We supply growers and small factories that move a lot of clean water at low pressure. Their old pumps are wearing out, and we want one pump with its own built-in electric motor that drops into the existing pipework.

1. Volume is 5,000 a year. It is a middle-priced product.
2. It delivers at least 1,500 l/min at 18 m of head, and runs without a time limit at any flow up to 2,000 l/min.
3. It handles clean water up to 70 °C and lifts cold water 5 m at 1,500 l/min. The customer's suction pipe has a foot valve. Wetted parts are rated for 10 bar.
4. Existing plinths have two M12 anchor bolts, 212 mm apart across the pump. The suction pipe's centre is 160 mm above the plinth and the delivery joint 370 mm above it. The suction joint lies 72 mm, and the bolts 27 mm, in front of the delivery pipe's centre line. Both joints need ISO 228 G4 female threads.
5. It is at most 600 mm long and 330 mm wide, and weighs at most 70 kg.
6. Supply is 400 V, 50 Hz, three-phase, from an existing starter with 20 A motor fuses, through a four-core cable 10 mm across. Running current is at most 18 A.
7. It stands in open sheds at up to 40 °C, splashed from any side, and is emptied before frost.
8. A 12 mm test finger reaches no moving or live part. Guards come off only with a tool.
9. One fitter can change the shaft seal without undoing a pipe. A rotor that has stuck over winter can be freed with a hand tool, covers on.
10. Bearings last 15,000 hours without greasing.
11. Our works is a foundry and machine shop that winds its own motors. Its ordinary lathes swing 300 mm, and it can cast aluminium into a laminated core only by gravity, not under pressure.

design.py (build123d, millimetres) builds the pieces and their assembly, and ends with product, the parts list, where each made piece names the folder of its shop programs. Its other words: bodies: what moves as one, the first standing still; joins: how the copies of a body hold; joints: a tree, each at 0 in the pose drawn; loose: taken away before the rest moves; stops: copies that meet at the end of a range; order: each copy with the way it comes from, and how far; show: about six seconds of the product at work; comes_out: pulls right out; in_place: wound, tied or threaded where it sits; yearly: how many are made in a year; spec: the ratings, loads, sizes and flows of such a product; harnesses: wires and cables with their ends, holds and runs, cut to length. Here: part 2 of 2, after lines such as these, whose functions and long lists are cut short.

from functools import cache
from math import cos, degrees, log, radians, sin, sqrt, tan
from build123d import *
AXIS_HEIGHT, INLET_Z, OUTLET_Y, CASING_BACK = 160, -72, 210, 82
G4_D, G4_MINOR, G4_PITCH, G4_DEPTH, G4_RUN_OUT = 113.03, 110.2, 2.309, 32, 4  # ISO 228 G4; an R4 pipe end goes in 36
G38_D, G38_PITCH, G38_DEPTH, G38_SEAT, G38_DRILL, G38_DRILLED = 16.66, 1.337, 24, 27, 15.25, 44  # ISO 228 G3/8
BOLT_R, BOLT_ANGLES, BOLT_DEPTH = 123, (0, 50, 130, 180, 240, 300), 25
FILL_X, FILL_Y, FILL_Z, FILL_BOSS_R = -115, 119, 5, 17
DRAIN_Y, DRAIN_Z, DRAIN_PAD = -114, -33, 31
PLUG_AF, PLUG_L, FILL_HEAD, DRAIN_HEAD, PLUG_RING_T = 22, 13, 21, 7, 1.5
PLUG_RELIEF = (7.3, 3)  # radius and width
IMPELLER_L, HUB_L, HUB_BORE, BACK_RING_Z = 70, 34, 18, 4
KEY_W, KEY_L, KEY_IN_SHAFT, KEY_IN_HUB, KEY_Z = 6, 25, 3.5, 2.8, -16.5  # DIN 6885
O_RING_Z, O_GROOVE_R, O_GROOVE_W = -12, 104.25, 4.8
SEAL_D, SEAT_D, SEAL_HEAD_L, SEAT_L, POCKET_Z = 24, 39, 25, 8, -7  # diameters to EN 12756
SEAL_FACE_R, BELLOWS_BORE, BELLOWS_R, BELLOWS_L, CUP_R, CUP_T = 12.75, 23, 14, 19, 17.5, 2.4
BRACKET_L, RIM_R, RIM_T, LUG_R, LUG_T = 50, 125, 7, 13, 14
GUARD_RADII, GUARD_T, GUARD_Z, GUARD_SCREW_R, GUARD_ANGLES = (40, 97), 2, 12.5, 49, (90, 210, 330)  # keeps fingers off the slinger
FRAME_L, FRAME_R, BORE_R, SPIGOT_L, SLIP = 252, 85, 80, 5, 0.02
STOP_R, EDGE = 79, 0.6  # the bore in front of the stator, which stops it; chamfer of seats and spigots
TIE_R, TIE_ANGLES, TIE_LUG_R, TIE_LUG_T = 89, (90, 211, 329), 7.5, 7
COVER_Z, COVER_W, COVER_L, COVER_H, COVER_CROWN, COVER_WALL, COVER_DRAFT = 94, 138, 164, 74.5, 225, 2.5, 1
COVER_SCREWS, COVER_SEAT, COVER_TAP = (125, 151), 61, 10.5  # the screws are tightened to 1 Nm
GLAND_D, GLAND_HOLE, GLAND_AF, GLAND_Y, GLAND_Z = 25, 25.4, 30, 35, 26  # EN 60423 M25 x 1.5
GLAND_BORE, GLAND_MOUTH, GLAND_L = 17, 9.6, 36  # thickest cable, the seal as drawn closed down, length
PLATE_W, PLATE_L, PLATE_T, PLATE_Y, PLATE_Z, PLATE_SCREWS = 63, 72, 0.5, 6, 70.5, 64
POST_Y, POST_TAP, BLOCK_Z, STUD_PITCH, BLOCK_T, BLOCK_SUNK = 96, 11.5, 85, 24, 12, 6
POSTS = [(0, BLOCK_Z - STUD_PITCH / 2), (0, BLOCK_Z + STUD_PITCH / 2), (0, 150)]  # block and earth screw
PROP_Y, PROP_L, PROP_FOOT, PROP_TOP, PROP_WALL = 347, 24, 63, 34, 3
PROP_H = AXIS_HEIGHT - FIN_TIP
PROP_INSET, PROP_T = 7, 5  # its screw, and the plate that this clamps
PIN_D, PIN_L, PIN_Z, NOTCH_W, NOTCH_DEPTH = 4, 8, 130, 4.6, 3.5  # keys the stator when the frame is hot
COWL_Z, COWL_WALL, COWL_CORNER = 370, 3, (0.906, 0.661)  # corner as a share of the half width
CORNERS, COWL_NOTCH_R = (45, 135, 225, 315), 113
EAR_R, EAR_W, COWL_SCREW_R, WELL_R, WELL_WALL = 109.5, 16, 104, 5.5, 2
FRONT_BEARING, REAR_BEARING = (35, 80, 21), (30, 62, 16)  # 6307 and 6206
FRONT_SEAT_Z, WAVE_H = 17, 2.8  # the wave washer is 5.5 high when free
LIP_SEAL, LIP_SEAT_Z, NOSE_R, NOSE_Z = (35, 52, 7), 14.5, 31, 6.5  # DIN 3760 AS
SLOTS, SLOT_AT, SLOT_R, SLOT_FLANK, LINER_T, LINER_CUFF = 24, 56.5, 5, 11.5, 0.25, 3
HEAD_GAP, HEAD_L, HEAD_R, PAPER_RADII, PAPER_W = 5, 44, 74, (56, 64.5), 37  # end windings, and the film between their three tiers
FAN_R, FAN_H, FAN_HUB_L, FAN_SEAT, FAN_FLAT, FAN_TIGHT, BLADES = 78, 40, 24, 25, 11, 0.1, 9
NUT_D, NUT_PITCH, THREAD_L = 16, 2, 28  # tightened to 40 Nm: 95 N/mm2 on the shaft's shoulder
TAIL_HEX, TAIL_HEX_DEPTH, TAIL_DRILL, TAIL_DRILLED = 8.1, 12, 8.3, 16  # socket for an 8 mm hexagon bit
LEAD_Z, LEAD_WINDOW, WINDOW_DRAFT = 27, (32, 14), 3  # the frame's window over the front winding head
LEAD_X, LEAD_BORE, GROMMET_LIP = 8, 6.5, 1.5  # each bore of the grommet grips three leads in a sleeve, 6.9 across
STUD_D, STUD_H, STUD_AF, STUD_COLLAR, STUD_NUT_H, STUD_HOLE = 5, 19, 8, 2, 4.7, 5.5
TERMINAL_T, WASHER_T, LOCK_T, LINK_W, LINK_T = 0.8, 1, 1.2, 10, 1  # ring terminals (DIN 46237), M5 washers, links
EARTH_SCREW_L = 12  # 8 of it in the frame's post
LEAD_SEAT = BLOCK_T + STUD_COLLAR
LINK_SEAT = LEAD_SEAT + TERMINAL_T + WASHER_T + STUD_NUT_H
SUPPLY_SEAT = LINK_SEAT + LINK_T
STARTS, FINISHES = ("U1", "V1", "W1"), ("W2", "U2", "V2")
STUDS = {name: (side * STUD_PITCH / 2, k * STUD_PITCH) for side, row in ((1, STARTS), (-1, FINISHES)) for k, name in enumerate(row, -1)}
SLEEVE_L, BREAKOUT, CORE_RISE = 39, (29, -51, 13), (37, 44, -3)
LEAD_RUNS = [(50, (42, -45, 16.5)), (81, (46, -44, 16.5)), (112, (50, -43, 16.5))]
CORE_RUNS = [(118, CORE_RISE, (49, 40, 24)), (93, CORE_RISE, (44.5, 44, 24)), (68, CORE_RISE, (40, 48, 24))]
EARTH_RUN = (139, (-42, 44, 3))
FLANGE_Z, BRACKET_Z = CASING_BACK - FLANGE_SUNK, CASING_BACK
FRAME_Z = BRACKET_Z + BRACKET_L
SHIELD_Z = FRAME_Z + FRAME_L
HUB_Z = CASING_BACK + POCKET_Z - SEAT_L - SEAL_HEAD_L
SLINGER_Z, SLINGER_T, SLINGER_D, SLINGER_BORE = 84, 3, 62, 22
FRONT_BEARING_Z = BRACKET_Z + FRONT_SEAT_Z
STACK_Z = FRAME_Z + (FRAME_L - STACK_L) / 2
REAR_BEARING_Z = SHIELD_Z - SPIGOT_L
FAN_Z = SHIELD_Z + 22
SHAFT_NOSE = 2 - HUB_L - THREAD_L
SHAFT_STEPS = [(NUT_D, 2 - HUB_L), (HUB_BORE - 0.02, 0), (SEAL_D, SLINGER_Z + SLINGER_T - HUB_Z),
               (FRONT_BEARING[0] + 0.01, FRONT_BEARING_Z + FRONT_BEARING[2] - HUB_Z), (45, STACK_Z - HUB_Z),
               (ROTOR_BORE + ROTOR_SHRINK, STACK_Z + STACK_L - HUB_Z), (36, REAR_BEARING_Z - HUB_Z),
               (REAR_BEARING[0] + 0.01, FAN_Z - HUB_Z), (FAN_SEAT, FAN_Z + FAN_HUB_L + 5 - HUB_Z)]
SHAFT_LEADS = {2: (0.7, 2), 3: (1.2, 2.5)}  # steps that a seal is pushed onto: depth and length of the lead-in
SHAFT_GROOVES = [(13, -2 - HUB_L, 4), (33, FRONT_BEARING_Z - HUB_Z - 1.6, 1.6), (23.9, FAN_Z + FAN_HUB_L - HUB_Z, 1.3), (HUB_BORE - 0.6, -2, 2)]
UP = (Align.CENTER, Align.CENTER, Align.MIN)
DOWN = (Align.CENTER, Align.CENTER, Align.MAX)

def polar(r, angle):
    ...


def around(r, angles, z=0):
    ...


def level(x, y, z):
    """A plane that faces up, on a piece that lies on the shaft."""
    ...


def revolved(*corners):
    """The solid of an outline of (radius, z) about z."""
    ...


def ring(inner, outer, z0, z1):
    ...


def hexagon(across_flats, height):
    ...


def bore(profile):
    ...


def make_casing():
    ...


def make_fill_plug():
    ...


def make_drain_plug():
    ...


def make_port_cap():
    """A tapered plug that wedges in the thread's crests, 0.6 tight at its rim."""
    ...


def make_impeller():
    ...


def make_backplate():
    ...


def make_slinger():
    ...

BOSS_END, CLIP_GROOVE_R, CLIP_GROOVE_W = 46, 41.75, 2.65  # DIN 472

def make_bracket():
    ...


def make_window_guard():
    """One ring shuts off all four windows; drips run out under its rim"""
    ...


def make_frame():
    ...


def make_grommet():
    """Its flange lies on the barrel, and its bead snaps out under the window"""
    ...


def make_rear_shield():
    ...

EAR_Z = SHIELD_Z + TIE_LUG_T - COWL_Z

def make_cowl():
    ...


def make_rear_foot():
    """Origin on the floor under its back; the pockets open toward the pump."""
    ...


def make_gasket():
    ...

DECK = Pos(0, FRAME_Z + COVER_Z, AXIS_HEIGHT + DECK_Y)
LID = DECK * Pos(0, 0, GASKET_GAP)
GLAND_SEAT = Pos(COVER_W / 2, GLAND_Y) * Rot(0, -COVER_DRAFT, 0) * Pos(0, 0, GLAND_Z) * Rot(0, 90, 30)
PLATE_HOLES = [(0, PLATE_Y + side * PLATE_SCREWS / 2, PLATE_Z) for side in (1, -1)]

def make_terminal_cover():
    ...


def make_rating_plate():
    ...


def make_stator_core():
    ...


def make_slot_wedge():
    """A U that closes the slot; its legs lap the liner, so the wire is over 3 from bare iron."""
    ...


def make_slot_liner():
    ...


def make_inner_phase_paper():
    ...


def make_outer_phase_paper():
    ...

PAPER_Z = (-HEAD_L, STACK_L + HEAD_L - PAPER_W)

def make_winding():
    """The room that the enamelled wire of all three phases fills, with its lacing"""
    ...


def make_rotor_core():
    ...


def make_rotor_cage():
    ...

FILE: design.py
def shaft_profile():
    """(radius, z) from the nose to the tail, with a chamfer on each step."""
    points = [(NUT_D / 2 - 1.5, SHAFT_NOSE), (NUT_D / 2, SHAFT_NOSE + 1.5)]
    for k, ((d, z), (after, _)) in enumerate(zip(SHAFT_STEPS, SHAFT_STEPS[1:]), 1):
        depth, length = SHAFT_LEADS.get(k, (0.5, 1))
        rising = [(d / 2, z), (after / 2 - depth, z), (after / 2, z + length)]
        falling = [(d / 2, z - 1), (d / 2 - 0.5, z), (after / 2, z)]
        points += rising if after > d else falling
    d, z = SHAFT_STEPS[-1]
    return points + [(d / 2, z - 1), (d / 2 - 1, z)]


def make_shaft():
    with BuildPart() as shaft:
        add(bore(shaft_profile()))
        add([ring(d / 2, 30, z, z + width) for d, z, width in SHAFT_GROOVES], mode=Mode.SUBTRACT)
        with BuildSketch(Plane.YZ.offset(HUB_BORE / 2 - KEY_IN_SHAFT)):
            with Locations((0, KEY_Z)):
                SlotOverall(KEY_L, KEY_W, rotation=90)
        extrude(amount=KEY_W, mode=Mode.SUBTRACT)
        with Locations((FAN_FLAT, 0, FAN_Z - HUB_Z)):  # flat that drives the fan
            Box(5, FAN_SEAT, 40, align=(Align.MIN, Align.CENTER, Align.MIN), mode=Mode.SUBTRACT)
        end, drill = SHAFT_STEPS[-1][1], TAIL_DRILL / 2
        add(bore([(drill, end - TAIL_DRILLED), (drill, end - 1), (drill + 1, end)]), mode=Mode.SUBTRACT)
        with BuildSketch(Plane.XY.offset(end)):  # a hexagon bit here frees a rotor that has stuck
            RegularPolygon(TAIL_HEX / 2, 6, major_radius=False)
        extrude(amount=-TAIL_HEX_DEPTH, mode=Mode.SUBTRACT)
    return shaft.part


def fan_bore(s=0):
    """s: stock for the broach."""
    with BuildSketch() as seat:
        Circle((FAN_SEAT - FAN_TIGHT) / 2 - s)
        split(bisect_by=Plane.YZ.offset(FAN_FLAT - FAN_TIGHT / 2 - s), keep=Keep.BOTTOM)
    return seat.sketch


def fan_body():
    with BuildPart() as fan:
        with BuildSketch():
            with PolarLocations((FAN_R + 12) / 2, BLADES):
                Rectangle(FAN_R - 14, 2.4)
        extrude(amount=FAN_H, taper=0.6)
        add(revolved((14, 13), (FAN_R, 1), (FAN_R, FAN_H), (45, FAN_H), (14, FAN_HUB_L - 3)), mode=Mode.INTERSECT)
        add(revolved((0, 0), (15.2, 0), (15.4, 11.5, 1), (FAN_R - 3, 0), (FAN_R, 0), (FAN_R, 2), (15.5, 14, 1), (15.3, FAN_HUB_L), (0, FAN_HUB_L)))
    return fan.part


def make_fan():
    with BuildPart() as fan:
        add(fan_body())
        extrude(fan_bore(), amount=FAN_HUB_L + 1, mode=Mode.SUBTRACT)
    return fan.part


# ---------------------------------------------------------------- Bought parts

def hex_bolt(d, length, across_flats, head):
    return hexagon(across_flats, head) + ring(0, d / 2, -length, 0)


def pan_screw(d, length, head_d, head):
    with BuildPart() as screw:
        add(bore([(d / 2, -length), (d / 2, 0), (head_d / 2, 0), (head_d / 2, head, 0.55 * head)]))
        with Locations((0, 0, head)), PolarLocations(0, 2, angular_range=180):
            Box(d, d / 5, head / 2, align=DOWN, mode=Mode.SUBTRACT)
    return screw.part


def bearing(d, outside, width, split_d):
    """The inner ring, and the outer ring with the balls and seals as one body"""
    r, mid = split_d / 2, width / 2
    return (ring(d / 2, r, 0, width) - ring(r - 1, r, mid - 2.05, mid + 2.05),
            ring(r + 0.05, outside / 2, 0, width) + ring(r - 0.95, r + 1, mid - 2, mid + 2))


def circlip(inner_d, outer_d, thickness):
    """A split ring: a circlip without its eyes, or a lock washer pressed flat"""
    with BuildPart() as clip:
        add(ring(inner_d / 2, outer_d / 2, 0, thickness))
        Box(outer_d, inner_d / 7, 10, align=(Align.MIN, Align.CENTER, Align.CENTER), mode=Mode.SUBTRACT)
    return clip.part


def make_spring_pin():
    with BuildPart() as pin:
        Cylinder(PIN_D / 2, PIN_L, align=DOWN)
        chamfer(pin.edges().filter_by(GeomType.CIRCLE), 0.75, 0.4)
        Hole(PIN_D / 2 - 0.8)
        with Locations((0, -PIN_D / 2)):
            Box(0.48, PIN_D, PIN_L, align=DOWN, mode=Mode.SUBTRACT)
    return pin.part


def make_wave_washer():
    wave = (WAVE_H - 0.7) / 2
    rims = [Edge.make_spline([(*polar(d / 2, a), wave + wave * cos(radians(3 * a))) for a in range(0, 360, 10)], periodic=True) for d in (52.3, 61.6)]
    with BuildPart() as washer:
        extrude(Face.make_surface_from_curves(*rims), amount=0.7, dir=(0, 0, 1))
    return washer.part


def make_lock_nut():
    with BuildPart() as nut:
        add(hexagon(24, 14.8))
        Cylinder(11, 19.6, align=UP)
        Hole(NUT_D / 2)
    return nut.part


def make_key():
    with BuildPart() as key:
        with BuildSketch():
            SlotOverall(KEY_L, KEY_W)
        extrude(amount=KEY_W)
        chamfer(key.edges().filter_by(Axis.Z, reverse=True), 0.3)
    return key.part


def make_seal_head():
    """Retainer, three coils of spring and the turning ceramic ring as one body, squeezed 8 by the impeller's hub"""
    coils = [p for z in (3.5, 7.5, 11.5) for p in ((15, z), (18, z, 1.2), (18, z + 2.5, 1.2), (15, z + 2.5))]
    return revolved((BELLOWS_R, 0), (18, 0), (18, 2), (15, 2), *coils, (15, 15.5), (19, 15.5), (19, 22), (16, 22), (16, SEAL_HEAD_L),
                    (SEAL_FACE_R, SEAL_HEAD_L), (SEAL_FACE_R, BELLOWS_L), (BELLOWS_R, BELLOWS_L))


def make_lip_seal():
    """Its dust lip is at z = 0."""
    r, outer, width = LIP_SEAL[0] / 2, LIP_SEAL[1] / 2, LIP_SEAL[2]
    return revolved((r, 0.3), (r + 1.5, 0), (outer, 0), (outer, width - 0.7), (outer - 0.6, width), (outer - 2.4, width), (outer - 2.4, 2),
                    (r + 2.2, 2), (r + 2.5, 6.5), (r + 1.5, 6.5), (r, 5), (r + 1.4, 1.6), (r, 0.7))


def make_terminal_block():
    """Six brass studs with hexagon collars, moulded into the base."""
    with BuildPart() as block:
        with BuildSketch():
            RectangleRounded(44, 70, 4)
        extrude(amount=BLOCK_T)
        with BuildSketch(Plane.XY.offset(BLOCK_T)):
            with Locations(*STUDS.values()):
                RegularPolygon(STUD_AF / 2, 6, major_radius=False)
        extrude(amount=STUD_COLLAR)
        with Locations((0, 0, BLOCK_T)), Locations(*STUDS.values()):
            Cylinder(STUD_D / 2, STUD_H, align=UP)
        with Locations((0, 0, BLOCK_T - BLOCK_SUNK)), GridLocations(0, STUD_PITCH, 1, 2):  # earthed heads lie clear of the links
            Hole(2.75)
            Cylinder(5, BLOCK_SUNK, align=UP, mode=Mode.SUBTRACT)
    return block.part


def make_terminal_link():
    with BuildPart() as link:
        with BuildSketch():
            SlotCenterToCenter(STUD_PITCH, LINK_W)
            with GridLocations(STUD_PITCH, 0, 2, 1):
                Circle(STUD_HOLE / 2, mode=Mode.SUBTRACT)
        extrude(amount=LINK_T)
    return link.part


def make_terminal_nut():
    with BuildPart() as nut:
        add(hexagon(STUD_AF, STUD_NUT_H))
        Hole(STUD_D / 2)
    return nut.part


def make_earth_washer():
    """Its teeth bite through the oxide of the post and keep the ring terminal from turning; they are drawn untwisted"""
    with BuildPart() as washer:
        add(ring(2.65, 5, 0, WASHER_T))
        with PolarLocations(5, 11):
            Box(2.4, 0.4, WASHER_T, align=UP, mode=Mode.SUBTRACT)
    return washer.part


def make_earth_screw():
    """The screw and its captive spring washer and plain washer, which can't drop into the box, as one body"""
    with BuildPart() as screw:
        add(Pos(0, 0, WASHER_T + LOCK_T) * pan_screw(5, EARTH_SCREW_L, 9.5, 3.7))
        add([ring(0, 5, 0, WASHER_T), ring(0, 4.6, WASHER_T, WASHER_T + LOCK_T)])
    return screw.part


def make_gland_seal():
    """The sleeve that grips the cable."""
    r, mouth = GLAND_BORE / 2, GLAND_MOUTH / 2
    return revolved((mouth, 15), (10.8, 15), (10.8, 32), (r, 32), (r, GLAND_L), (mouth, GLAND_L))


def make_gland():
    with BuildPart() as gland:
        add([Pos(0, 0, 1) * hexagon(GLAND_AF, 6), Pos(0, 0, 10) * hexagon(GLAND_AF - 1, 17)])
        add(bore([(GLAND_D / 2, -9), (GLAND_D / 2, 13), (14, 13), (14, GLAND_L, 5)]))
        Hole(GLAND_BORE / 2)
        add(make_gland_seal(), mode=Mode.SUBTRACT)
    return gland.part


if __name__ == "__main__":
    def at(z):
        return Plane((0, z, AXIS_HEIGHT), x_dir=(-1, 0, 0), z_dir=(0, 1, 0)).location

    fill = at(0) * level(FILL_X, FILL_Y, FILL_Z).location
    drain = at(DRAIN_Z) * Pos(0, DRAIN_Y) * Rot(180, 0, 0)
    posts = [at(FRAME_Z) * level(x, POST_Y, z).location for x, z in POSTS]
    front_inner, front_outer = bearing(*FRONT_BEARING, 49.4)
    rear_inner, rear_outer = bearing(*REAR_BEARING, 40.2)
    cap, liner, wedge, plug_ring = make_port_cap(), make_slot_liner(), make_slot_wedge(), ring(8.5, 10.5, 0, PLUG_RING_T)
    casing_bolt, frame_bolt = hex_bolt(10, 30, 16, 6.4), hex_bolt(6, 20, 10, 4)
    cover_screw, block_screw, plate_screw = pan_screw(5, 70, 9.5, 3.7), pan_screw(5, 16, 9.5, 3.7), pan_screw(2.2, 6.5, 4.2, 1.8)
    casing_washer, frame_washer, lock_washer = ring(5.25, 10, 0, 2), circlip(6.1, 11.8, 1.6), circlip(5.1, 9.2, LOCK_T)
    lugs = [at(BRACKET_Z + LUG_T) * place * Rot(0, 0, 30) for place in around(BOLT_R, BOLT_ANGLES)]
    ties = [at(z) * place * Rot(flip, 0, 30) for z, flip in ((FRAME_Z - TIE_LUG_T, 180), (SHIELD_Z + TIE_LUG_T, 0)) for place in around(TIE_R, TIE_ANGLES)]
    seats = [place * Pos(0, 0, BLOCK_T - BLOCK_SUNK) for place in posts[:2]]
    board = Pos(0, FRAME_Z + BLOCK_Z, AXIS_HEIGHT + POST_Y)
    on_leads = [board * Pos(x, y, LEAD_SEAT + TERMINAL_T) for x, y in STUDS.values()]
    on_links = [board * Pos(x, y, SUPPLY_SEAT + (TERMINAL_T if name in STARTS else 0)) for name, (x, y) in STUDS.items()]
    stud_locks = [place * Pos(0, 0, WASHER_T) for place in on_links]
    stud_nuts = [place * Pos(0, 0, WASHER_T) for place in on_leads] + [place * Pos(0, 0, LOCK_T) for place in stud_locks]
    terminal_washer, terminal_nut, link = ring(2.65, 5, 0, WASHER_T), make_terminal_nut(), make_terminal_link()
    wells = [at(COWL_Z + EAR_Z + COWL_WALL) * place for place in around(COWL_SCREW_R, CORNERS)]
    cowl_screw, cowl_washer = pan_screw(4, 12, 8, 3.1), ring(2.15, 4.5, 0, 0.8)
    inner_paper, outer_paper = make_inner_phase_paper(), make_outer_phase_paper()
    prop_seat = Pos(0, PROP_Y - PROP_INSET, PROP_H - PROP_T) * Rot(180, 0, 0)

    assembly = Compound(children=[
        at(0) * make_casing(),  # Casing-1
        at(CASING_BACK) * make_backplate(),  # Backplate-1
        at(CASING_BACK + O_RING_Z) * Torus(105.75, 1.75),  # O-ring-1
        fill * Pos(0, 0, PLUG_RING_T) * make_fill_plug(),  # Fill plug-1
        drain * Pos(0, 0, PLUG_RING_T) * Rot(0, 0, 15) * make_drain_plug(),  # Drain plug-1
        *[place * plug_ring for place in (fill, drain)],  # Sealing ring
        *[place * cap for place in (at(INLET_Z) * Rot(180, 0, 0), Pos(0, 0, AXIS_HEIGHT + OUTLET_Y))],  # Port cap
        at(HUB_Z) * make_impeller(),  # Impeller-1
        at(HUB_Z) * make_shaft(),  # Shaft-1
        at(HUB_Z + KEY_Z) * Pos(HUB_BORE / 2 - KEY_IN_SHAFT, 0) * Rot(0, 90, 0) * make_key(),  # Key-1
        at(HUB_Z - HUB_L - 3) * ring(8.5, 15, 0, 3),  # Impeller washer-1
        at(HUB_Z - HUB_L - 3) * Rot(180, 0, 0) * make_lock_nut(),  # Impeller nut-1
        at(HUB_Z) * make_seal_head(),  # Seal head-1
        at(HUB_Z) * ring(BELLOWS_BORE / 2, BELLOWS_R, 0, BELLOWS_L),  # Seal bellows-1
        at(HUB_Z + SEAL_HEAD_L) * ring(SEAL_FACE_R, CUP_R, 0, SEAT_L),  # Seal seat-1
        at(HUB_Z + SEAL_HEAD_L) * ring(CUP_R, CUP_R + CUP_T, 2, SEAT_L),  # Seal cup-1
        at(SLINGER_Z) * make_slinger(),  # Slinger-1
        at(BRACKET_Z + GUARD_Z - GUARD_T) * make_window_guard(),  # Window guard-1
        *[at(BRACKET_Z + GUARD_Z - GUARD_T) * place * Rot(180, 0, 0) * cowl_screw for place in around(GUARD_SCREW_R, GUARD_ANGLES)],  # Guard screw
        at(BRACKET_Z) * make_bracket(),  # Bracket-1
        at(BRACKET_Z + LIP_SEAT_Z - LIP_SEAL[2]) * make_lip_seal(),  # Lip seal-1
        *[place * casing_washer for place in lugs],  # Casing washer
        *[place * Pos(0, 0, 2) * casing_bolt for place in lugs],  # Casing bolt
        at(FRONT_BEARING_Z) * front_inner,  # Front bearing inner-1
        at(FRONT_BEARING_Z) * front_outer,  # Front bearing outer-1
        at(FRONT_BEARING_Z + FRONT_BEARING[2]) * circlip(69.5, 2 * CLIP_GROOVE_R, 2.5),  # Bore circlip-1
        at(FRONT_BEARING_Z - 1.5) * circlip(33, 41, 1.5),  # Shaft circlip-1
        at(FRAME_Z) * make_frame(),  # Frame-1
        *[place * frame_washer for place in ties],  # Frame washer
        *[place * Pos(0, 0, 1.6) * frame_bolt for place in ties],  # Frame bolt
        at(STACK_Z) * make_stator_core(),  # Stator core-1
        *[at(STACK_Z - LINER_CUFF) * place * liner for place in PolarLocations(0, SLOTS)],  # Slot liner
        *[at(STACK_Z - LINER_CUFF) * place * wedge for place in PolarLocations(0, SLOTS)],  # Slot wedge
        at(STACK_Z) * make_winding(),  # Winding-1
        *[at(STACK_Z + z) * inner_paper for z in PAPER_Z],  # Inner phase paper
        *[at(STACK_Z + z) * outer_paper for z in PAPER_Z],  # Outer phase paper
        at(STACK_Z) * make_rotor_core(),  # Rotor core-1
        at(STACK_Z) * make_rotor_cage(),  # Rotor cage-1
        at(REAR_BEARING_Z) * rear_inner,  # Rear bearing inner-1
        at(REAR_BEARING_Z) * rear_outer,  # Rear bearing outer-1
        at(REAR_BEARING_Z + REAR_BEARING[2]) * make_wave_washer(),  # Wave washer-1
        at(SHIELD_Z) * make_rear_shield(),  # Rear shield-1
        at(FAN_Z) * make_fan(),  # Fan-1
        at(FAN_Z + FAN_HUB_L) * circlip(23.9, 30, 1.2),  # Fan circlip-1
        at(COWL_Z) * make_cowl(),  # Cowl-1
        *[place * cowl_washer for place in wells],  # Cowl washer
        *[place * Pos(0, 0, 0.8) * cowl_screw for place in wells],  # Cowl screw
        Pos(0, PROP_Y) * make_rear_foot(),  # Rear foot-1
        prop_seat * ring(3.2, 6, 0, 1.6),  # Foot washer-1
        prop_seat * Pos(0, 0, 1.6) * pan_screw(6, 16, 12, 4.6),  # Foot screw-1
        Pos(0, FRAME_Z + PIN_Z, AXIS_HEIGHT + FRAME_R) * make_spring_pin(),  # Spring pin-1
        at(FRAME_Z) * make_grommet(),  # Grommet-1
        board * make_terminal_block(),  # Terminal block-1
        *[place * terminal_washer for place in on_leads + on_links],  # Terminal washer
        *[place * terminal_nut for place in stud_nuts],  # Terminal nut
        *[board * Pos(0, 0, LINK_SEAT) * place * link for place in GridLocations(0, STUD_PITCH, 1, 3)],  # Terminal link
        posts[2] * make_earth_washer(),  # Earth washer-1
        *[place * lock_washer for place in seats + stud_locks],  # Lock washer
        *[place * Pos(0, 0, LOCK_T) * block_screw for place in seats],  # Block screw
        posts[2] * Pos(0, 0, WASHER_T + TERMINAL_T) * make_earth_screw(),  # Earth screw-1
        DECK * make_gasket(),  # Gasket-1
        LID * make_terminal_cover(),  # Terminal cover-1
        *[LID * Pos(0, 0, COVER_SEAT) * place * cover_screw for place in GridLocations(*COVER_SCREWS, 2, 2)],  # Cover screw
        LID * GLAND_SEAT * make_gland(),  # Cable gland-1
        LID * GLAND_SEAT * make_gland_seal(),  # Gland seal-1
        LID * GLAND_SEAT * ring(GLAND_D / 2, GLAND_AF / 2, -0.2, 1),  # Gland washer-1
        LID * GLAND_SEAT * Pos(0, 0, -COVER_WALL) * Rot(180, 0, 0) * (hexagon(GLAND_AF + 2, 6) - ring(0, GLAND_D / 2, 0, 6)),  # Gland locknut-1
        LID * Pos(0, PLATE_Y, PLATE_Z) * make_rating_plate(),  # Rating plate-1
        *[LID * Pos(hole) * Pos(0, 0, PLATE_T) * plate_screw for hole in PLATE_HOLES],  # Plate screw
    ])


def copies(name, last, first=1):
    return [f"{name}-{k}" for k in range(first, last + 1)]


def made(folder, material, finish, **more):
    return {"folder": folder, "material": material, "finish": finish, **more}


def bought(name, material, finish, grams, **more):
    return {"bought": name, "material": material, "finish": finish, "grams": grams, **more}


def thread(male, d, pitch, start, end):
    return {"male": male, "d": d, "pitch": pitch, "from": start, "to": end}


def put(names, way, travel):
    return {"put": [names] if isinstance(names, str) else names, "from": way, "travel": travel}


def on_block(x, y, z, side=1):
    return [side * x, FRAME_Z + BLOCK_Z + y, AXIS_HEIGHT + POST_Y + z]


def in_gland(z):
    """A point of the gland's axis, z out from the cover's wall."""
    return [round(v, 2) for v in (LID * GLAND_SEAT * Pos(0, 0, z)).position]


def dressed(start, end, y, run, side=1):
    """From its last corner the wire runs alongside the block, and at y it turns square into its terminal."""
    length, *corners = run
    x, _, z = corners[-1]
    return {"via": [start, length, *[on_block(*corner, side) for corner in (*corners, (x, y, z))], end], "dressed": True}


def ring_terminal(on, at, side, after):
    """It is crimped on once its wire is through the grommet or the gland."""
    return {"on": on, "by": f"ring M{STUD_D}", "at": at, "out": [side, 0, 0], "row": ABOVE, "after": after, "fitted_in_place": True}


def winding_leads(name, side, studs, colours):
    """Three leads in a glass-silicone sleeve, brazed to the coils and laced to the front head.
    They lie flat along the head while the stator goes into the frame, and are drawn out before the rotor goes in."""
    x, y, root, grip = side * LEAD_X, FRAME_Z + LEAD_Z, AXIS_HEIGHT + HEAD_R - 0.5, AXIS_HEIGHT + (STOP_R + FRAME_R) / 2
    return {
        "name": name, "after": "Spring pin-1",
        "ends": {"coils": {"on": "Winding-1", "by": "lead", "at": [x, y, root], "out": ABOVE, "row": [side, 0, 0], "pitch": 3.1},
                 **{stud: ring_terminal("Terminal block-1", on_block(*STUDS[stud], LEAD_SEAT), side, "Block screw-2") for stud in studs}},
        "holds": {"grommet": {"by": "Grommet-1", "at": [x, y, grip], "along": ABOVE, "after": "Grommet-1"},
                  "breakout": {"at": on_block(*BREAKOUT, side), "along": [7 * side, 3, 2]}},
        "runs": [{"via": ["coils", grip - root, "grommet", SLEEVE_L, "breakout"], "cover": "white sleeve"},
                 *[dressed("breakout", stud, STUDS[stud][1], run, side) for stud, run in zip(studs, LEAD_RUNS)]],
        "wires": [[stud, f"coils.{k}", f"{stud}.1", f"1.5 mm2 silicone 1000 V {colour}", PHASE_AMPS]
                  for k, (stud, colour) in enumerate(zip(studs, colours), 1)]}


def supply():
    """The fitter's cable from a starter with fuses and an overload relay; the pump is sold without it, so it is drawn only to the gland's mouth.
    It is threaded through the open gland and connected; the spare length is drawn back as the cover goes on, and the gland is tightened last.
    The earth core has the most slack, and is the last to pull tight."""
    cores = [("L1", "U1", "brown", LINE_AMPS), ("L2", "V1", "black", LINE_AMPS), ("L3", "W1", "grey", LINE_AMPS), ("PE", "earth", "green-yellow", 0)]
    mouth, grip, strip = GLAND_L - 1, 24, -15
    inward, earth_y = [-1, 0, -tan(radians(COVER_DRAFT))], POSTS[2][1] - BLOCK_Z
    return {
        "name": "Supply", "after": "Gasket-1",
        "ends": {"starter": {"by": "open", "at": in_gland(mouth), "out": inward},
                 "jacket": {"by": "strip", "at": in_gland(strip), "along": inward},
                 **{stud: ring_terminal(f"Terminal link-{k}", on_block(*STUDS[stud], SUPPLY_SEAT), 1, "Gasket-1") for k, stud in enumerate(STARTS, 1)},
                 "earth": ring_terminal("Earth screw-1", on_block(0, earth_y, WASHER_T), -1, "Earth screw-1")},
        "holds": {"gland": {"by": "Gland seal-1", "at": in_gland(grip), "along": inward, "after": "Cover screw-4"}},
        "runs": [["starter", mouth - grip, "gland", grip - strip, "jacket"], dressed("jacket", "earth", earth_y, EARTH_RUN),
                 *[dressed("jacket", stud, STUDS[stud][1], run) for stud, run in zip(STARTS, CORE_RUNS)]],
        "cables": [{"kind": "4x2.5 power cable 750 V, 90 C", "d": 10, "from": "starter", "to": "jacket",
                    "cores": [[net, str(k), str(k), colour, amps] for k, (net, _, colour, amps) in enumerate(cores, 1)]}],
        "wires": [[net, f"jacket.{k}", f"{end}.1", f"2.5 mm2 flex {colour}", amps] for k, (net, end, colour, amps) in enumerate(cores, 1)]}


PHASE_AMPS, LINE_AMPS = 8.9, 15.4  # in delta at 400 V, with the service factor
FRONT, REAR, ABOVE, BELOW = [0, -1, 0], [0, 1, 0], [0, 0, 1], [0, 0, -1]
PAINT, BLUE = "#2468ac paint", "#2468ac plastic"
SEAL = "mechanical seal 24 x 39 x 33, diameters to EN 12756, ceramic on graphite, NBR bellows and cup, 10 bar"
GLAND = "nylon cable gland M25 x 1.5 with long dome, cable 9 to 17 mm, IP68"
FRONT_BALLS, REAR_BALLS = (f"deep groove ball bearing {size}, greased for life" for size in ("6307 2RS C3, 35 x 80 x 21", "6206 2RS C3, 30 x 62 x 16"))
INSULATION = copies("Slot liner", SLOTS) + copies("Slot wedge", SLOTS)
PAPERS = copies("Inner phase paper", 2) + copies("Outer phase paper", 2)
PLUG_THREAD = [thread(True, G38_D, G38_PITCH, [0, 0, -PLUG_RELIEF[1]], [0, 0, -PLUG_L])]

product = {
    "name": "Close-coupled high-flow centrifugal pump",
    "yearly": 5000,
    "pieces": {
        "Casing": made("casing", "cast iron", PAINT, threads=[
            thread(False, G4_D, G4_PITCH, [0, 0, INLET_Z], [0, 0, INLET_Z + G4_DEPTH]),
            thread(False, G4_D, G4_PITCH, [0, OUTLET_Y, 0], [0, OUTLET_Y - G4_DEPTH, 0]),
            thread(False, G38_D, G38_PITCH, [FILL_X, FILL_Y, FILL_Z], [FILL_X, FILL_Y - G38_DEPTH, FILL_Z]),
            thread(False, G38_D, G38_PITCH, [0, DRAIN_Y, DRAIN_Z], [0, DRAIN_Y, DRAIN_Z + G38_DEPTH])]),
        "Backplate": made("backplate", "cast iron", "dark grey paint"),
        "Impeller": made("impeller", "cast iron", "dark grey paint"),
        "Fill plug": made("fill_plug", "brass C360", "brass", threads=PLUG_THREAD),
        "Drain plug": made("drain_plug", "brass C360", "brass", threads=PLUG_THREAD),
        "Port cap": made("port_cap", "LDPE", "#e2e5e2 plastic"),
        "Shaft": made("shaft", "stainless steel 430", "stainless steel"),  # its free-cutting kind, 1.4104
        "Slinger": made("slinger", "rubber NBR", "black rubber"),
        "Window guard": made("window_guard", "aluminium 1050-H14", "aluminium"),
        "Bracket": made("bracket", "aluminium A356", PAINT),  # aged to T51, which yields at 140 N/mm2; the lugs bear about 80 at 10 bar
        "Frame": made("frame", "aluminium A380", PAINT),
        "Rear shield": made("rear_shield", "aluminium A380", PAINT),
        "Stator core": made("stator_core", "electrical steel M400-50A", "steel"),
        "Slot liner": made("slot_liner", "polyester film", "white plastic"),
        "Slot wedge": made("slot_wedge", "polyester film", "white plastic"),
        "Inner phase paper": made("inner_phase_paper", "polyester film", "white plastic"),
        "Outer phase paper": made("outer_phase_paper", "polyester film", "white plastic"),
        "Winding": made("winding", "copper winding", "copper"),
        "Rotor core": made("rotor_core", "electrical steel M400-50A", "steel"),
        "Rotor cage": made("rotor_cage", "aluminium A356", "aluminium"),
        "Fan": made("fan", "PP-GF30", "black plastic"),
        "Cowl": made("cowl", "PP", BLUE),
        "Rear foot": made("rear_foot", "PA6-GF30", BLUE),
        "Gasket": made("gasket", "rubber EPDM", "black rubber"),
        "Grommet": made("grommet", "silicone", "black rubber"),
        "Terminal cover": made("terminal_cover", "PC-ABS V0", BLUE),
        "Rating plate": made("rating_plate", "aluminium 1050-H14", "#a89a74 paint"),
        "O-ring": {"bought": "ORING 208x3.5", "material": "rubber NBR"},
        "Sealing ring": bought("flat sealing ring DIN 7603 17 x 21 x 1.5, copper, for G 3/8", "copper", "copper", 1.6),
        "Key": bought("parallel key DIN6885 A 6 x 6 x 25, stainless", "stainless steel 316", "stainless steel", 6.7),
        "Impeller washer": {"bought": "ISO7089 M16", "material": "stainless steel 304", "finish": "stainless steel"},
        "Impeller nut": {"bought": "ISO7040 M16", "material": "stainless steel 304", "finish": "stainless steel"},
        "Seal head": bought(SEAL, "stainless steel 304", "stainless steel", 45),
        "Seal bellows": bought(SEAL, "rubber NBR", "black rubber", 4),
        "Seal seat": bought(SEAL, "graphite", "black", 12),
        "Seal cup": bought(SEAL, "rubber NBR", "black rubber", 2),
        "Lip seal": bought("rotary shaft seal 35 x 52 x 7, type AS, nbr", "rubber", "black rubber", 17.9),
        "Casing washer": {"bought": "ISO7089 M10", "finish": "zinc steel"},
        "Frame washer": bought("spring lock washer M6, DIN 127 B, 6.1 x 11.8 x 1.6", "zinc steel", "zinc steel", 0.9),
        "Lock washer": bought("spring lock washer M5, DIN 127 B, 5.1 x 9.2 x 1.2", "zinc steel", "zinc steel", 0.4),

        "Foot washer": {"bought": "ISO7089 M6"},
        "Foot screw": {"bought": "ISO7045 M6x16"},
        "Casing bolt": {"bought": "ISO4017 M10x30", "finish": "zinc steel"},
        "Frame bolt": {"bought": "ISO4017 M6x20", "finish": "zinc steel"},
        "Cowl washer": {"bought": "ISO7089 M4", "finish": "zinc steel"},
        "Cowl screw": {"bought": "ISO7045 M4x12", "finish": "zinc steel"},
        "Guard screw": {"bought": "ISO7045 M4x12", "finish": "zinc steel"},
        "Front bearing inner": bought(FRONT_BALLS, "bearing steel 100Cr6", "bright steel", 140),
        "Front bearing outer": bought(FRONT_BALLS, "bearing steel 100Cr6", "bright steel", 320),
        "Rear bearing inner": bought(REAR_BALLS, "bearing steel 100Cr6", "bright steel", 60),
        "Rear bearing outer": bought(REAR_BALLS, "bearing steel 100Cr6", "bright steel", 140),
        "Bore circlip": bought("bore circlip DIN 472 80 x 2.5, groove 83.5 x 2.65", "spring steel", "blackened steel", 24, flexible=True),
        "Shaft circlip": bought("shaft circlip DIN 471 35 x 1.5, groove 33 x 1.6", "spring steel", "blackened steel", 4, flexible=True),
        "Fan circlip": bought("shaft circlip DIN 471 25 x 1.2, groove 23.9 x 1.3", "spring steel", "blackened steel", 2, flexible=True),
        "Wave washer": bought("wave spring washer for bearing 6206, 61.6 x 52.3 x 0.7, 120 N", "spring steel", "bright steel", 4.6),
        "Spring pin": bought("slotted spring pin ISO 8752 4 x 8, heavy duty, 11.24 kN", "spring steel", "blackened steel", 0.45),
        "Terminal block": bought("motor terminal block 70 x 44, six M5 studs, 690 V 25 A", "bakelite", "beige plastic", 85, threads=[
            thread(True, STUD_D, 0.8, [x, y, LEAD_SEAT], [x, y, BLOCK_T + STUD_H]) for x, y in STUDS.values()]),
        "Terminal link": bought("star-delta link for M5 studs 24 apart, 10 x 1, brass, 25 A", "brass C260", "brass", 2.3),
        "Terminal washer": {"bought": "ISO7089 M5", "material": "brass", "finish": "brass"},
        "Terminal nut": {"bought": "ISO4032 M5", "material": "brass", "finish": "brass"},
        "Block screw": {"bought": "ISO7045 M5x16"},
        "Earth screw": bought("pan head screw M5, 12 long, with captive spring and plain washer, DIN 6900", "zinc steel", "zinc steel", 3.8,
                              threads=[thread(True, 5, 0.8, [0, 0, 0], [0, 0, WASHER_T + LOCK_T - EARTH_SCREW_L])]),
        "Earth washer": bought("serrated lock washer M5, DIN 6798 A, 5.3 x 10, 1 high when tight", "zinc steel", "zinc steel", 0.3),
        "Cover screw": bought("long pan head screw DIN 7985, M5, 70 long", "steel", "zinc steel", 10, threads=[thread(True, 5, 0.8, [0, 0, 0], [0, 0, -70])]),
        "Plate screw": {"bought": "TAPPING 2.2x6.5", "finish": "zinc steel"},
        "Cable gland": bought(GLAND, "PA6", "#a9aeb0 plastic", 18, threads=[thread(True, GLAND_D, 1.5, [0, 0, 1], [0, 0, -9])]),
        "Gland seal": bought(GLAND, "rubber", "#a9aeb0 plastic", 6),
        "Gland washer": bought("flat sealing washer for an M25 gland, 25 x 30 x 1.2, NBR", "rubber NBR", "#a9aeb0 plastic", 0.3),
        "Gland locknut": bought("gland locknut M25 x 1.5, nylon", "PA6", "#a9aeb0 plastic", 3, threads=[thread(False, GLAND_D, 1.5, [0, 0, 0], [0, 0, 6])]),
    },
    "bodies": {
        "housing": ["Casing-1"],
        "rotor": ["Shaft-1", "Impeller-1", "Key-1", "Impeller washer-1", "Impeller nut-1", "Seal head-1", "Seal bellows-1", "Slinger-1",
                  "Shaft circlip-1", "Front bearing inner-1", "Rotor core-1", "Rotor cage-1", "Rear bearing inner-1", "Fan-1", "Fan circlip-1"],
        "inlet cap": ["Port cap-1"], "outlet cap": ["Port cap-2"], "fill plug": ["Fill plug-1"], "drain plug": ["Drain plug-1"],
    },
    "joins": [
        ["Stator core-1", "Frame-1", "press"], ["Rotor core-1", "Shaft-1", "press"],  # shrunk together hot
        ["Rotor cage-1", "Rotor core-1", "overmould"],  # cast into the slots
        *[[name, other, "glue"] for name in INSULATION for other in ("Stator core-1", "Winding-1")],  # baked varnish
        *[[name, "Winding-1", "glue"] for name in PAPERS],
        ["Front bearing inner-1", "Shaft-1", "press"], ["Rear bearing inner-1", "Shaft-1", "press"],
        ["Seal cup-1", "Backplate-1", "press"], ["Seal bellows-1", "Shaft-1", "press"],
        ["Slinger-1", "Shaft-1", "press"], ["O-ring-1", "Backplate-1", "press"],  # stretched on
        ["Spring pin-1", "Frame-1", "press"], ["Lip seal-1", "Bracket-1", "press"], ["Fan-1", "Shaft-1", "press"],
    ],
    "joints": [
        {"name": "run", "type": "hinge", "on": "housing", "moves": "rotor", "at": [0, FRONT_BEARING_Z, AXIS_HEIGHT], "axis": FRONT},
        {"name": "uncap inlet", "type": "slide", "on": "housing", "moves": "inlet cap", "at": [0, INLET_Z, AXIS_HEIGHT],
         "axis": FRONT, "range": [0, 120], "loose": True},
        {"name": "uncap outlet", "type": "slide", "on": "housing", "moves": "outlet cap", "at": [0, 0, AXIS_HEIGHT + OUTLET_Y],
         "axis": ABOVE, "range": [0, 60], "loose": True},
        {"name": "fill", "type": "screw", "on": "housing", "moves": "fill plug", "at": [-FILL_X, FILL_Z, AXIS_HEIGHT + FILL_Y],
         "axis": ABOVE, "pitch": G38_PITCH, "range": [0, 3240], "comes_out": True},
        {"name": "drain", "type": "screw", "on": "housing", "moves": "drain plug", "at": [0, DRAIN_Z, AXIS_HEIGHT + DRAIN_Y],
         "axis": FRONT, "pitch": G38_PITCH, "range": [0, 3240], "comes_out": True},
    ],
    "stops": [{"joint": "fill", "at": 0, "between": ["Fill plug-1", "Sealing ring-1"]},
              {"joint": "drain", "at": 0, "between": ["Drain plug-1", "Sealing ring-2"]}],
    "harnesses": [winding_leads("Winding starts", 1, STARTS, ("brown", "black", "grey")),
                  winding_leads("Winding finishes", -1, FINISHES, ("orange", "red", "white")), supply()],
    "order": [
        {"group": "stator", "steps": [{"put": ["Stator core-1"]}, put(copies("Slot liner", SLOTS), REAR, 200),
                                      {"put": ["Winding-1"], "in_place": "wound"}, put(copies("Slot wedge", SLOTS), REAR, 240),
                                      put(PAPERS[::2], FRONT, 45), put(PAPERS[1::2], REAR, 45)]},
        {"group": "cage", "steps": [{"put": ["Rotor core-1"]}, {"put": ["Rotor cage-1"], "in_place": "poured"}]},
        {"group": "bracket", "steps": [{"put": ["Bracket-1"]}, put(["Front bearing inner-1", "Front bearing outer-1"], REAR, 50),
                                       put("Bore circlip-1", REAR, 30)]},
        # Both bearings are pressed on by their inner rings, the front one with a sleeve through the lip seal's seat
        {"group": "rotor", "steps": [{"put": ["Shaft-1"]}, put("@cage", REAR, 300), put(["Rear bearing inner-1", "Rear bearing outer-1"], REAR, 70),
                                     put("@bracket", FRONT, 160), put("Shaft circlip-1", FRONT, 130), put("Lip seal-1", FRONT, 130)]},
        {"group": "cover", "steps": [{"put": ["Terminal cover-1"]}, put("Gland washer-1", [1, 0, 0], 10),
                                     put(["Cable gland-1", "Gland seal-1"], [1, 0, 0], 20), put("Gland locknut-1", [-1, 0, 0], 20),
                                     put("Rating plate-1", ABOVE, 10), put(copies("Plate screw", 2), ABOVE, 10)]},
        {"group": "backplate", "steps": [{"put": ["Backplate-1"]}, put("O-ring-1", FRONT, 50)]},
        {"put": ["Frame-1"]}, put("@stator", REAR, 260), put("Spring pin-1", ABOVE, 20), put("Grommet-1", ABOVE, 15),
        put("@rotor", FRONT, 320), put(copies("Frame washer", 3), FRONT, 70), put(copies("Frame bolt", 3), FRONT, 70), put("Wave washer-1", REAR, 50),
        put("Rear shield-1", REAR, 70), put(copies("Frame washer", 6, 4), REAR, 60), put(copies("Frame bolt", 6, 4), REAR, 60),
        put("Window guard-1", FRONT, 120), put(copies("Guard screw", 3), FRONT, 70),  # after the frame bolts, which it covers
        put("Slinger-1", FRONT, 120), put("@backplate", FRONT, 120),
        put(["Seal cup-1", "Seal seat-1", "Seal head-1", "Seal bellows-1"], FRONT, 100),  # cup and seat go in first
        put("Key-1", [-1, 0, 0], 20), put("Impeller-1", FRONT, 80), put("Impeller washer-1", FRONT, 50), put("Impeller nut-1", FRONT, 50),
        put("Casing-1", FRONT, 130), put(copies("Casing washer", 6), REAR, 20), put(copies("Casing bolt", 6), REAR, 32),
        put("Fan-1", REAR, 40), put("Fan circlip-1", REAR, 30), put("Cowl-1", REAR, 90),
        put(copies("Cowl washer", 4), REAR, 70), put(copies("Cowl screw", 4), REAR, 80),
        put("Rear foot-1", BELOW, 25), put("Foot washer-1", BELOW, 60), put("Foot screw-1", BELOW, 75),
        put("Terminal block-1", ABOVE, 30), put(copies("Lock washer", 2), ABOVE, 30), put(copies("Block screw", 2), ABOVE, 40),
        # The ring terminals go on before their washers; nuts and earth screw are tightened to 2 Nm
        put(copies("Terminal washer", 6), ABOVE, 25), put(copies("Terminal nut", 6), ABOVE, 25), put(copies("Terminal link", 3), ABOVE, 20),
        put("Earth washer-1", ABOVE, 20), put("Gasket-1", ABOVE, 70), put("Earth screw-1", ABOVE, 20),
        put(copies("Terminal washer", 12, 7), ABOVE, 20), put(copies("Lock washer", 8, 3), ABOVE, 20), put(copies("Terminal nut", 12, 7), ABOVE, 20),
        put("@cover", ABOVE, 70), put(copies("Cover screw", 4), ABOVE, 80),
        put("Sealing ring-1", ABOVE, 10), put("Fill plug-1", ABOVE, 20), put("Sealing ring-2", FRONT, 10), put("Drain plug-1", FRONT, 20),
        put("Port cap-1", FRONT, 30), put("Port cap-2", ABOVE, 30),
    ],
    "show": [{"move": {"uncap inlet": 120, "uncap outlet": 60}, "seconds": 1},
             {"move": {"fill": 3240}, "seconds": 1}, {"move": {"fill": 0}, "seconds": 1},
             {"move": {"run": 1440}, "seconds": 3.5, "steady": True}],
    "spec": {
        "volts": 400, "watts": 7500,  # three phases; power at the shaft, with about 8.6 kW drawn
        "ip": 44, "size": [293, 539, 371], "grams": 62000,
        "mates": [["Casing-1", "G4", [0, INLET_Z, AXIS_HEIGHT], FRONT], ["Casing-1", "G4", [0, 0, AXIS_HEIGHT + OUTLET_Y], ABOVE],
                  ["Casing-1", "G3/8 port", [-FILL_X, FILL_Z, AXIS_HEIGHT + FILL_Y], ABOVE],
                  ["Casing-1", "G3/8 port", [0, DRAIN_Z, AXIS_HEIGHT + DRAIN_Y], FRONT],
                  ["Impeller-1", f"keyed hub {HUB_BORE}"], ["Bracket-1", "housing seat 6307"], ["Rear shield-1", "housing seat 6206"]],
        "loads": [{"in": "Casing-1", "bar": 10}, {"joint": "run", "newton_metres": 27}],
        # "bore" is the ball that passes between the vanes; the eye is 90 across
        "flows": [{"of": "water", "bar": 10, "in": [0, INLET_Z + 28, AXIS_HEIGHT], "out": [0, 0, AXIS_HEIGHT + OUTLET_Y - 30], "bore": 15}],
    },
}
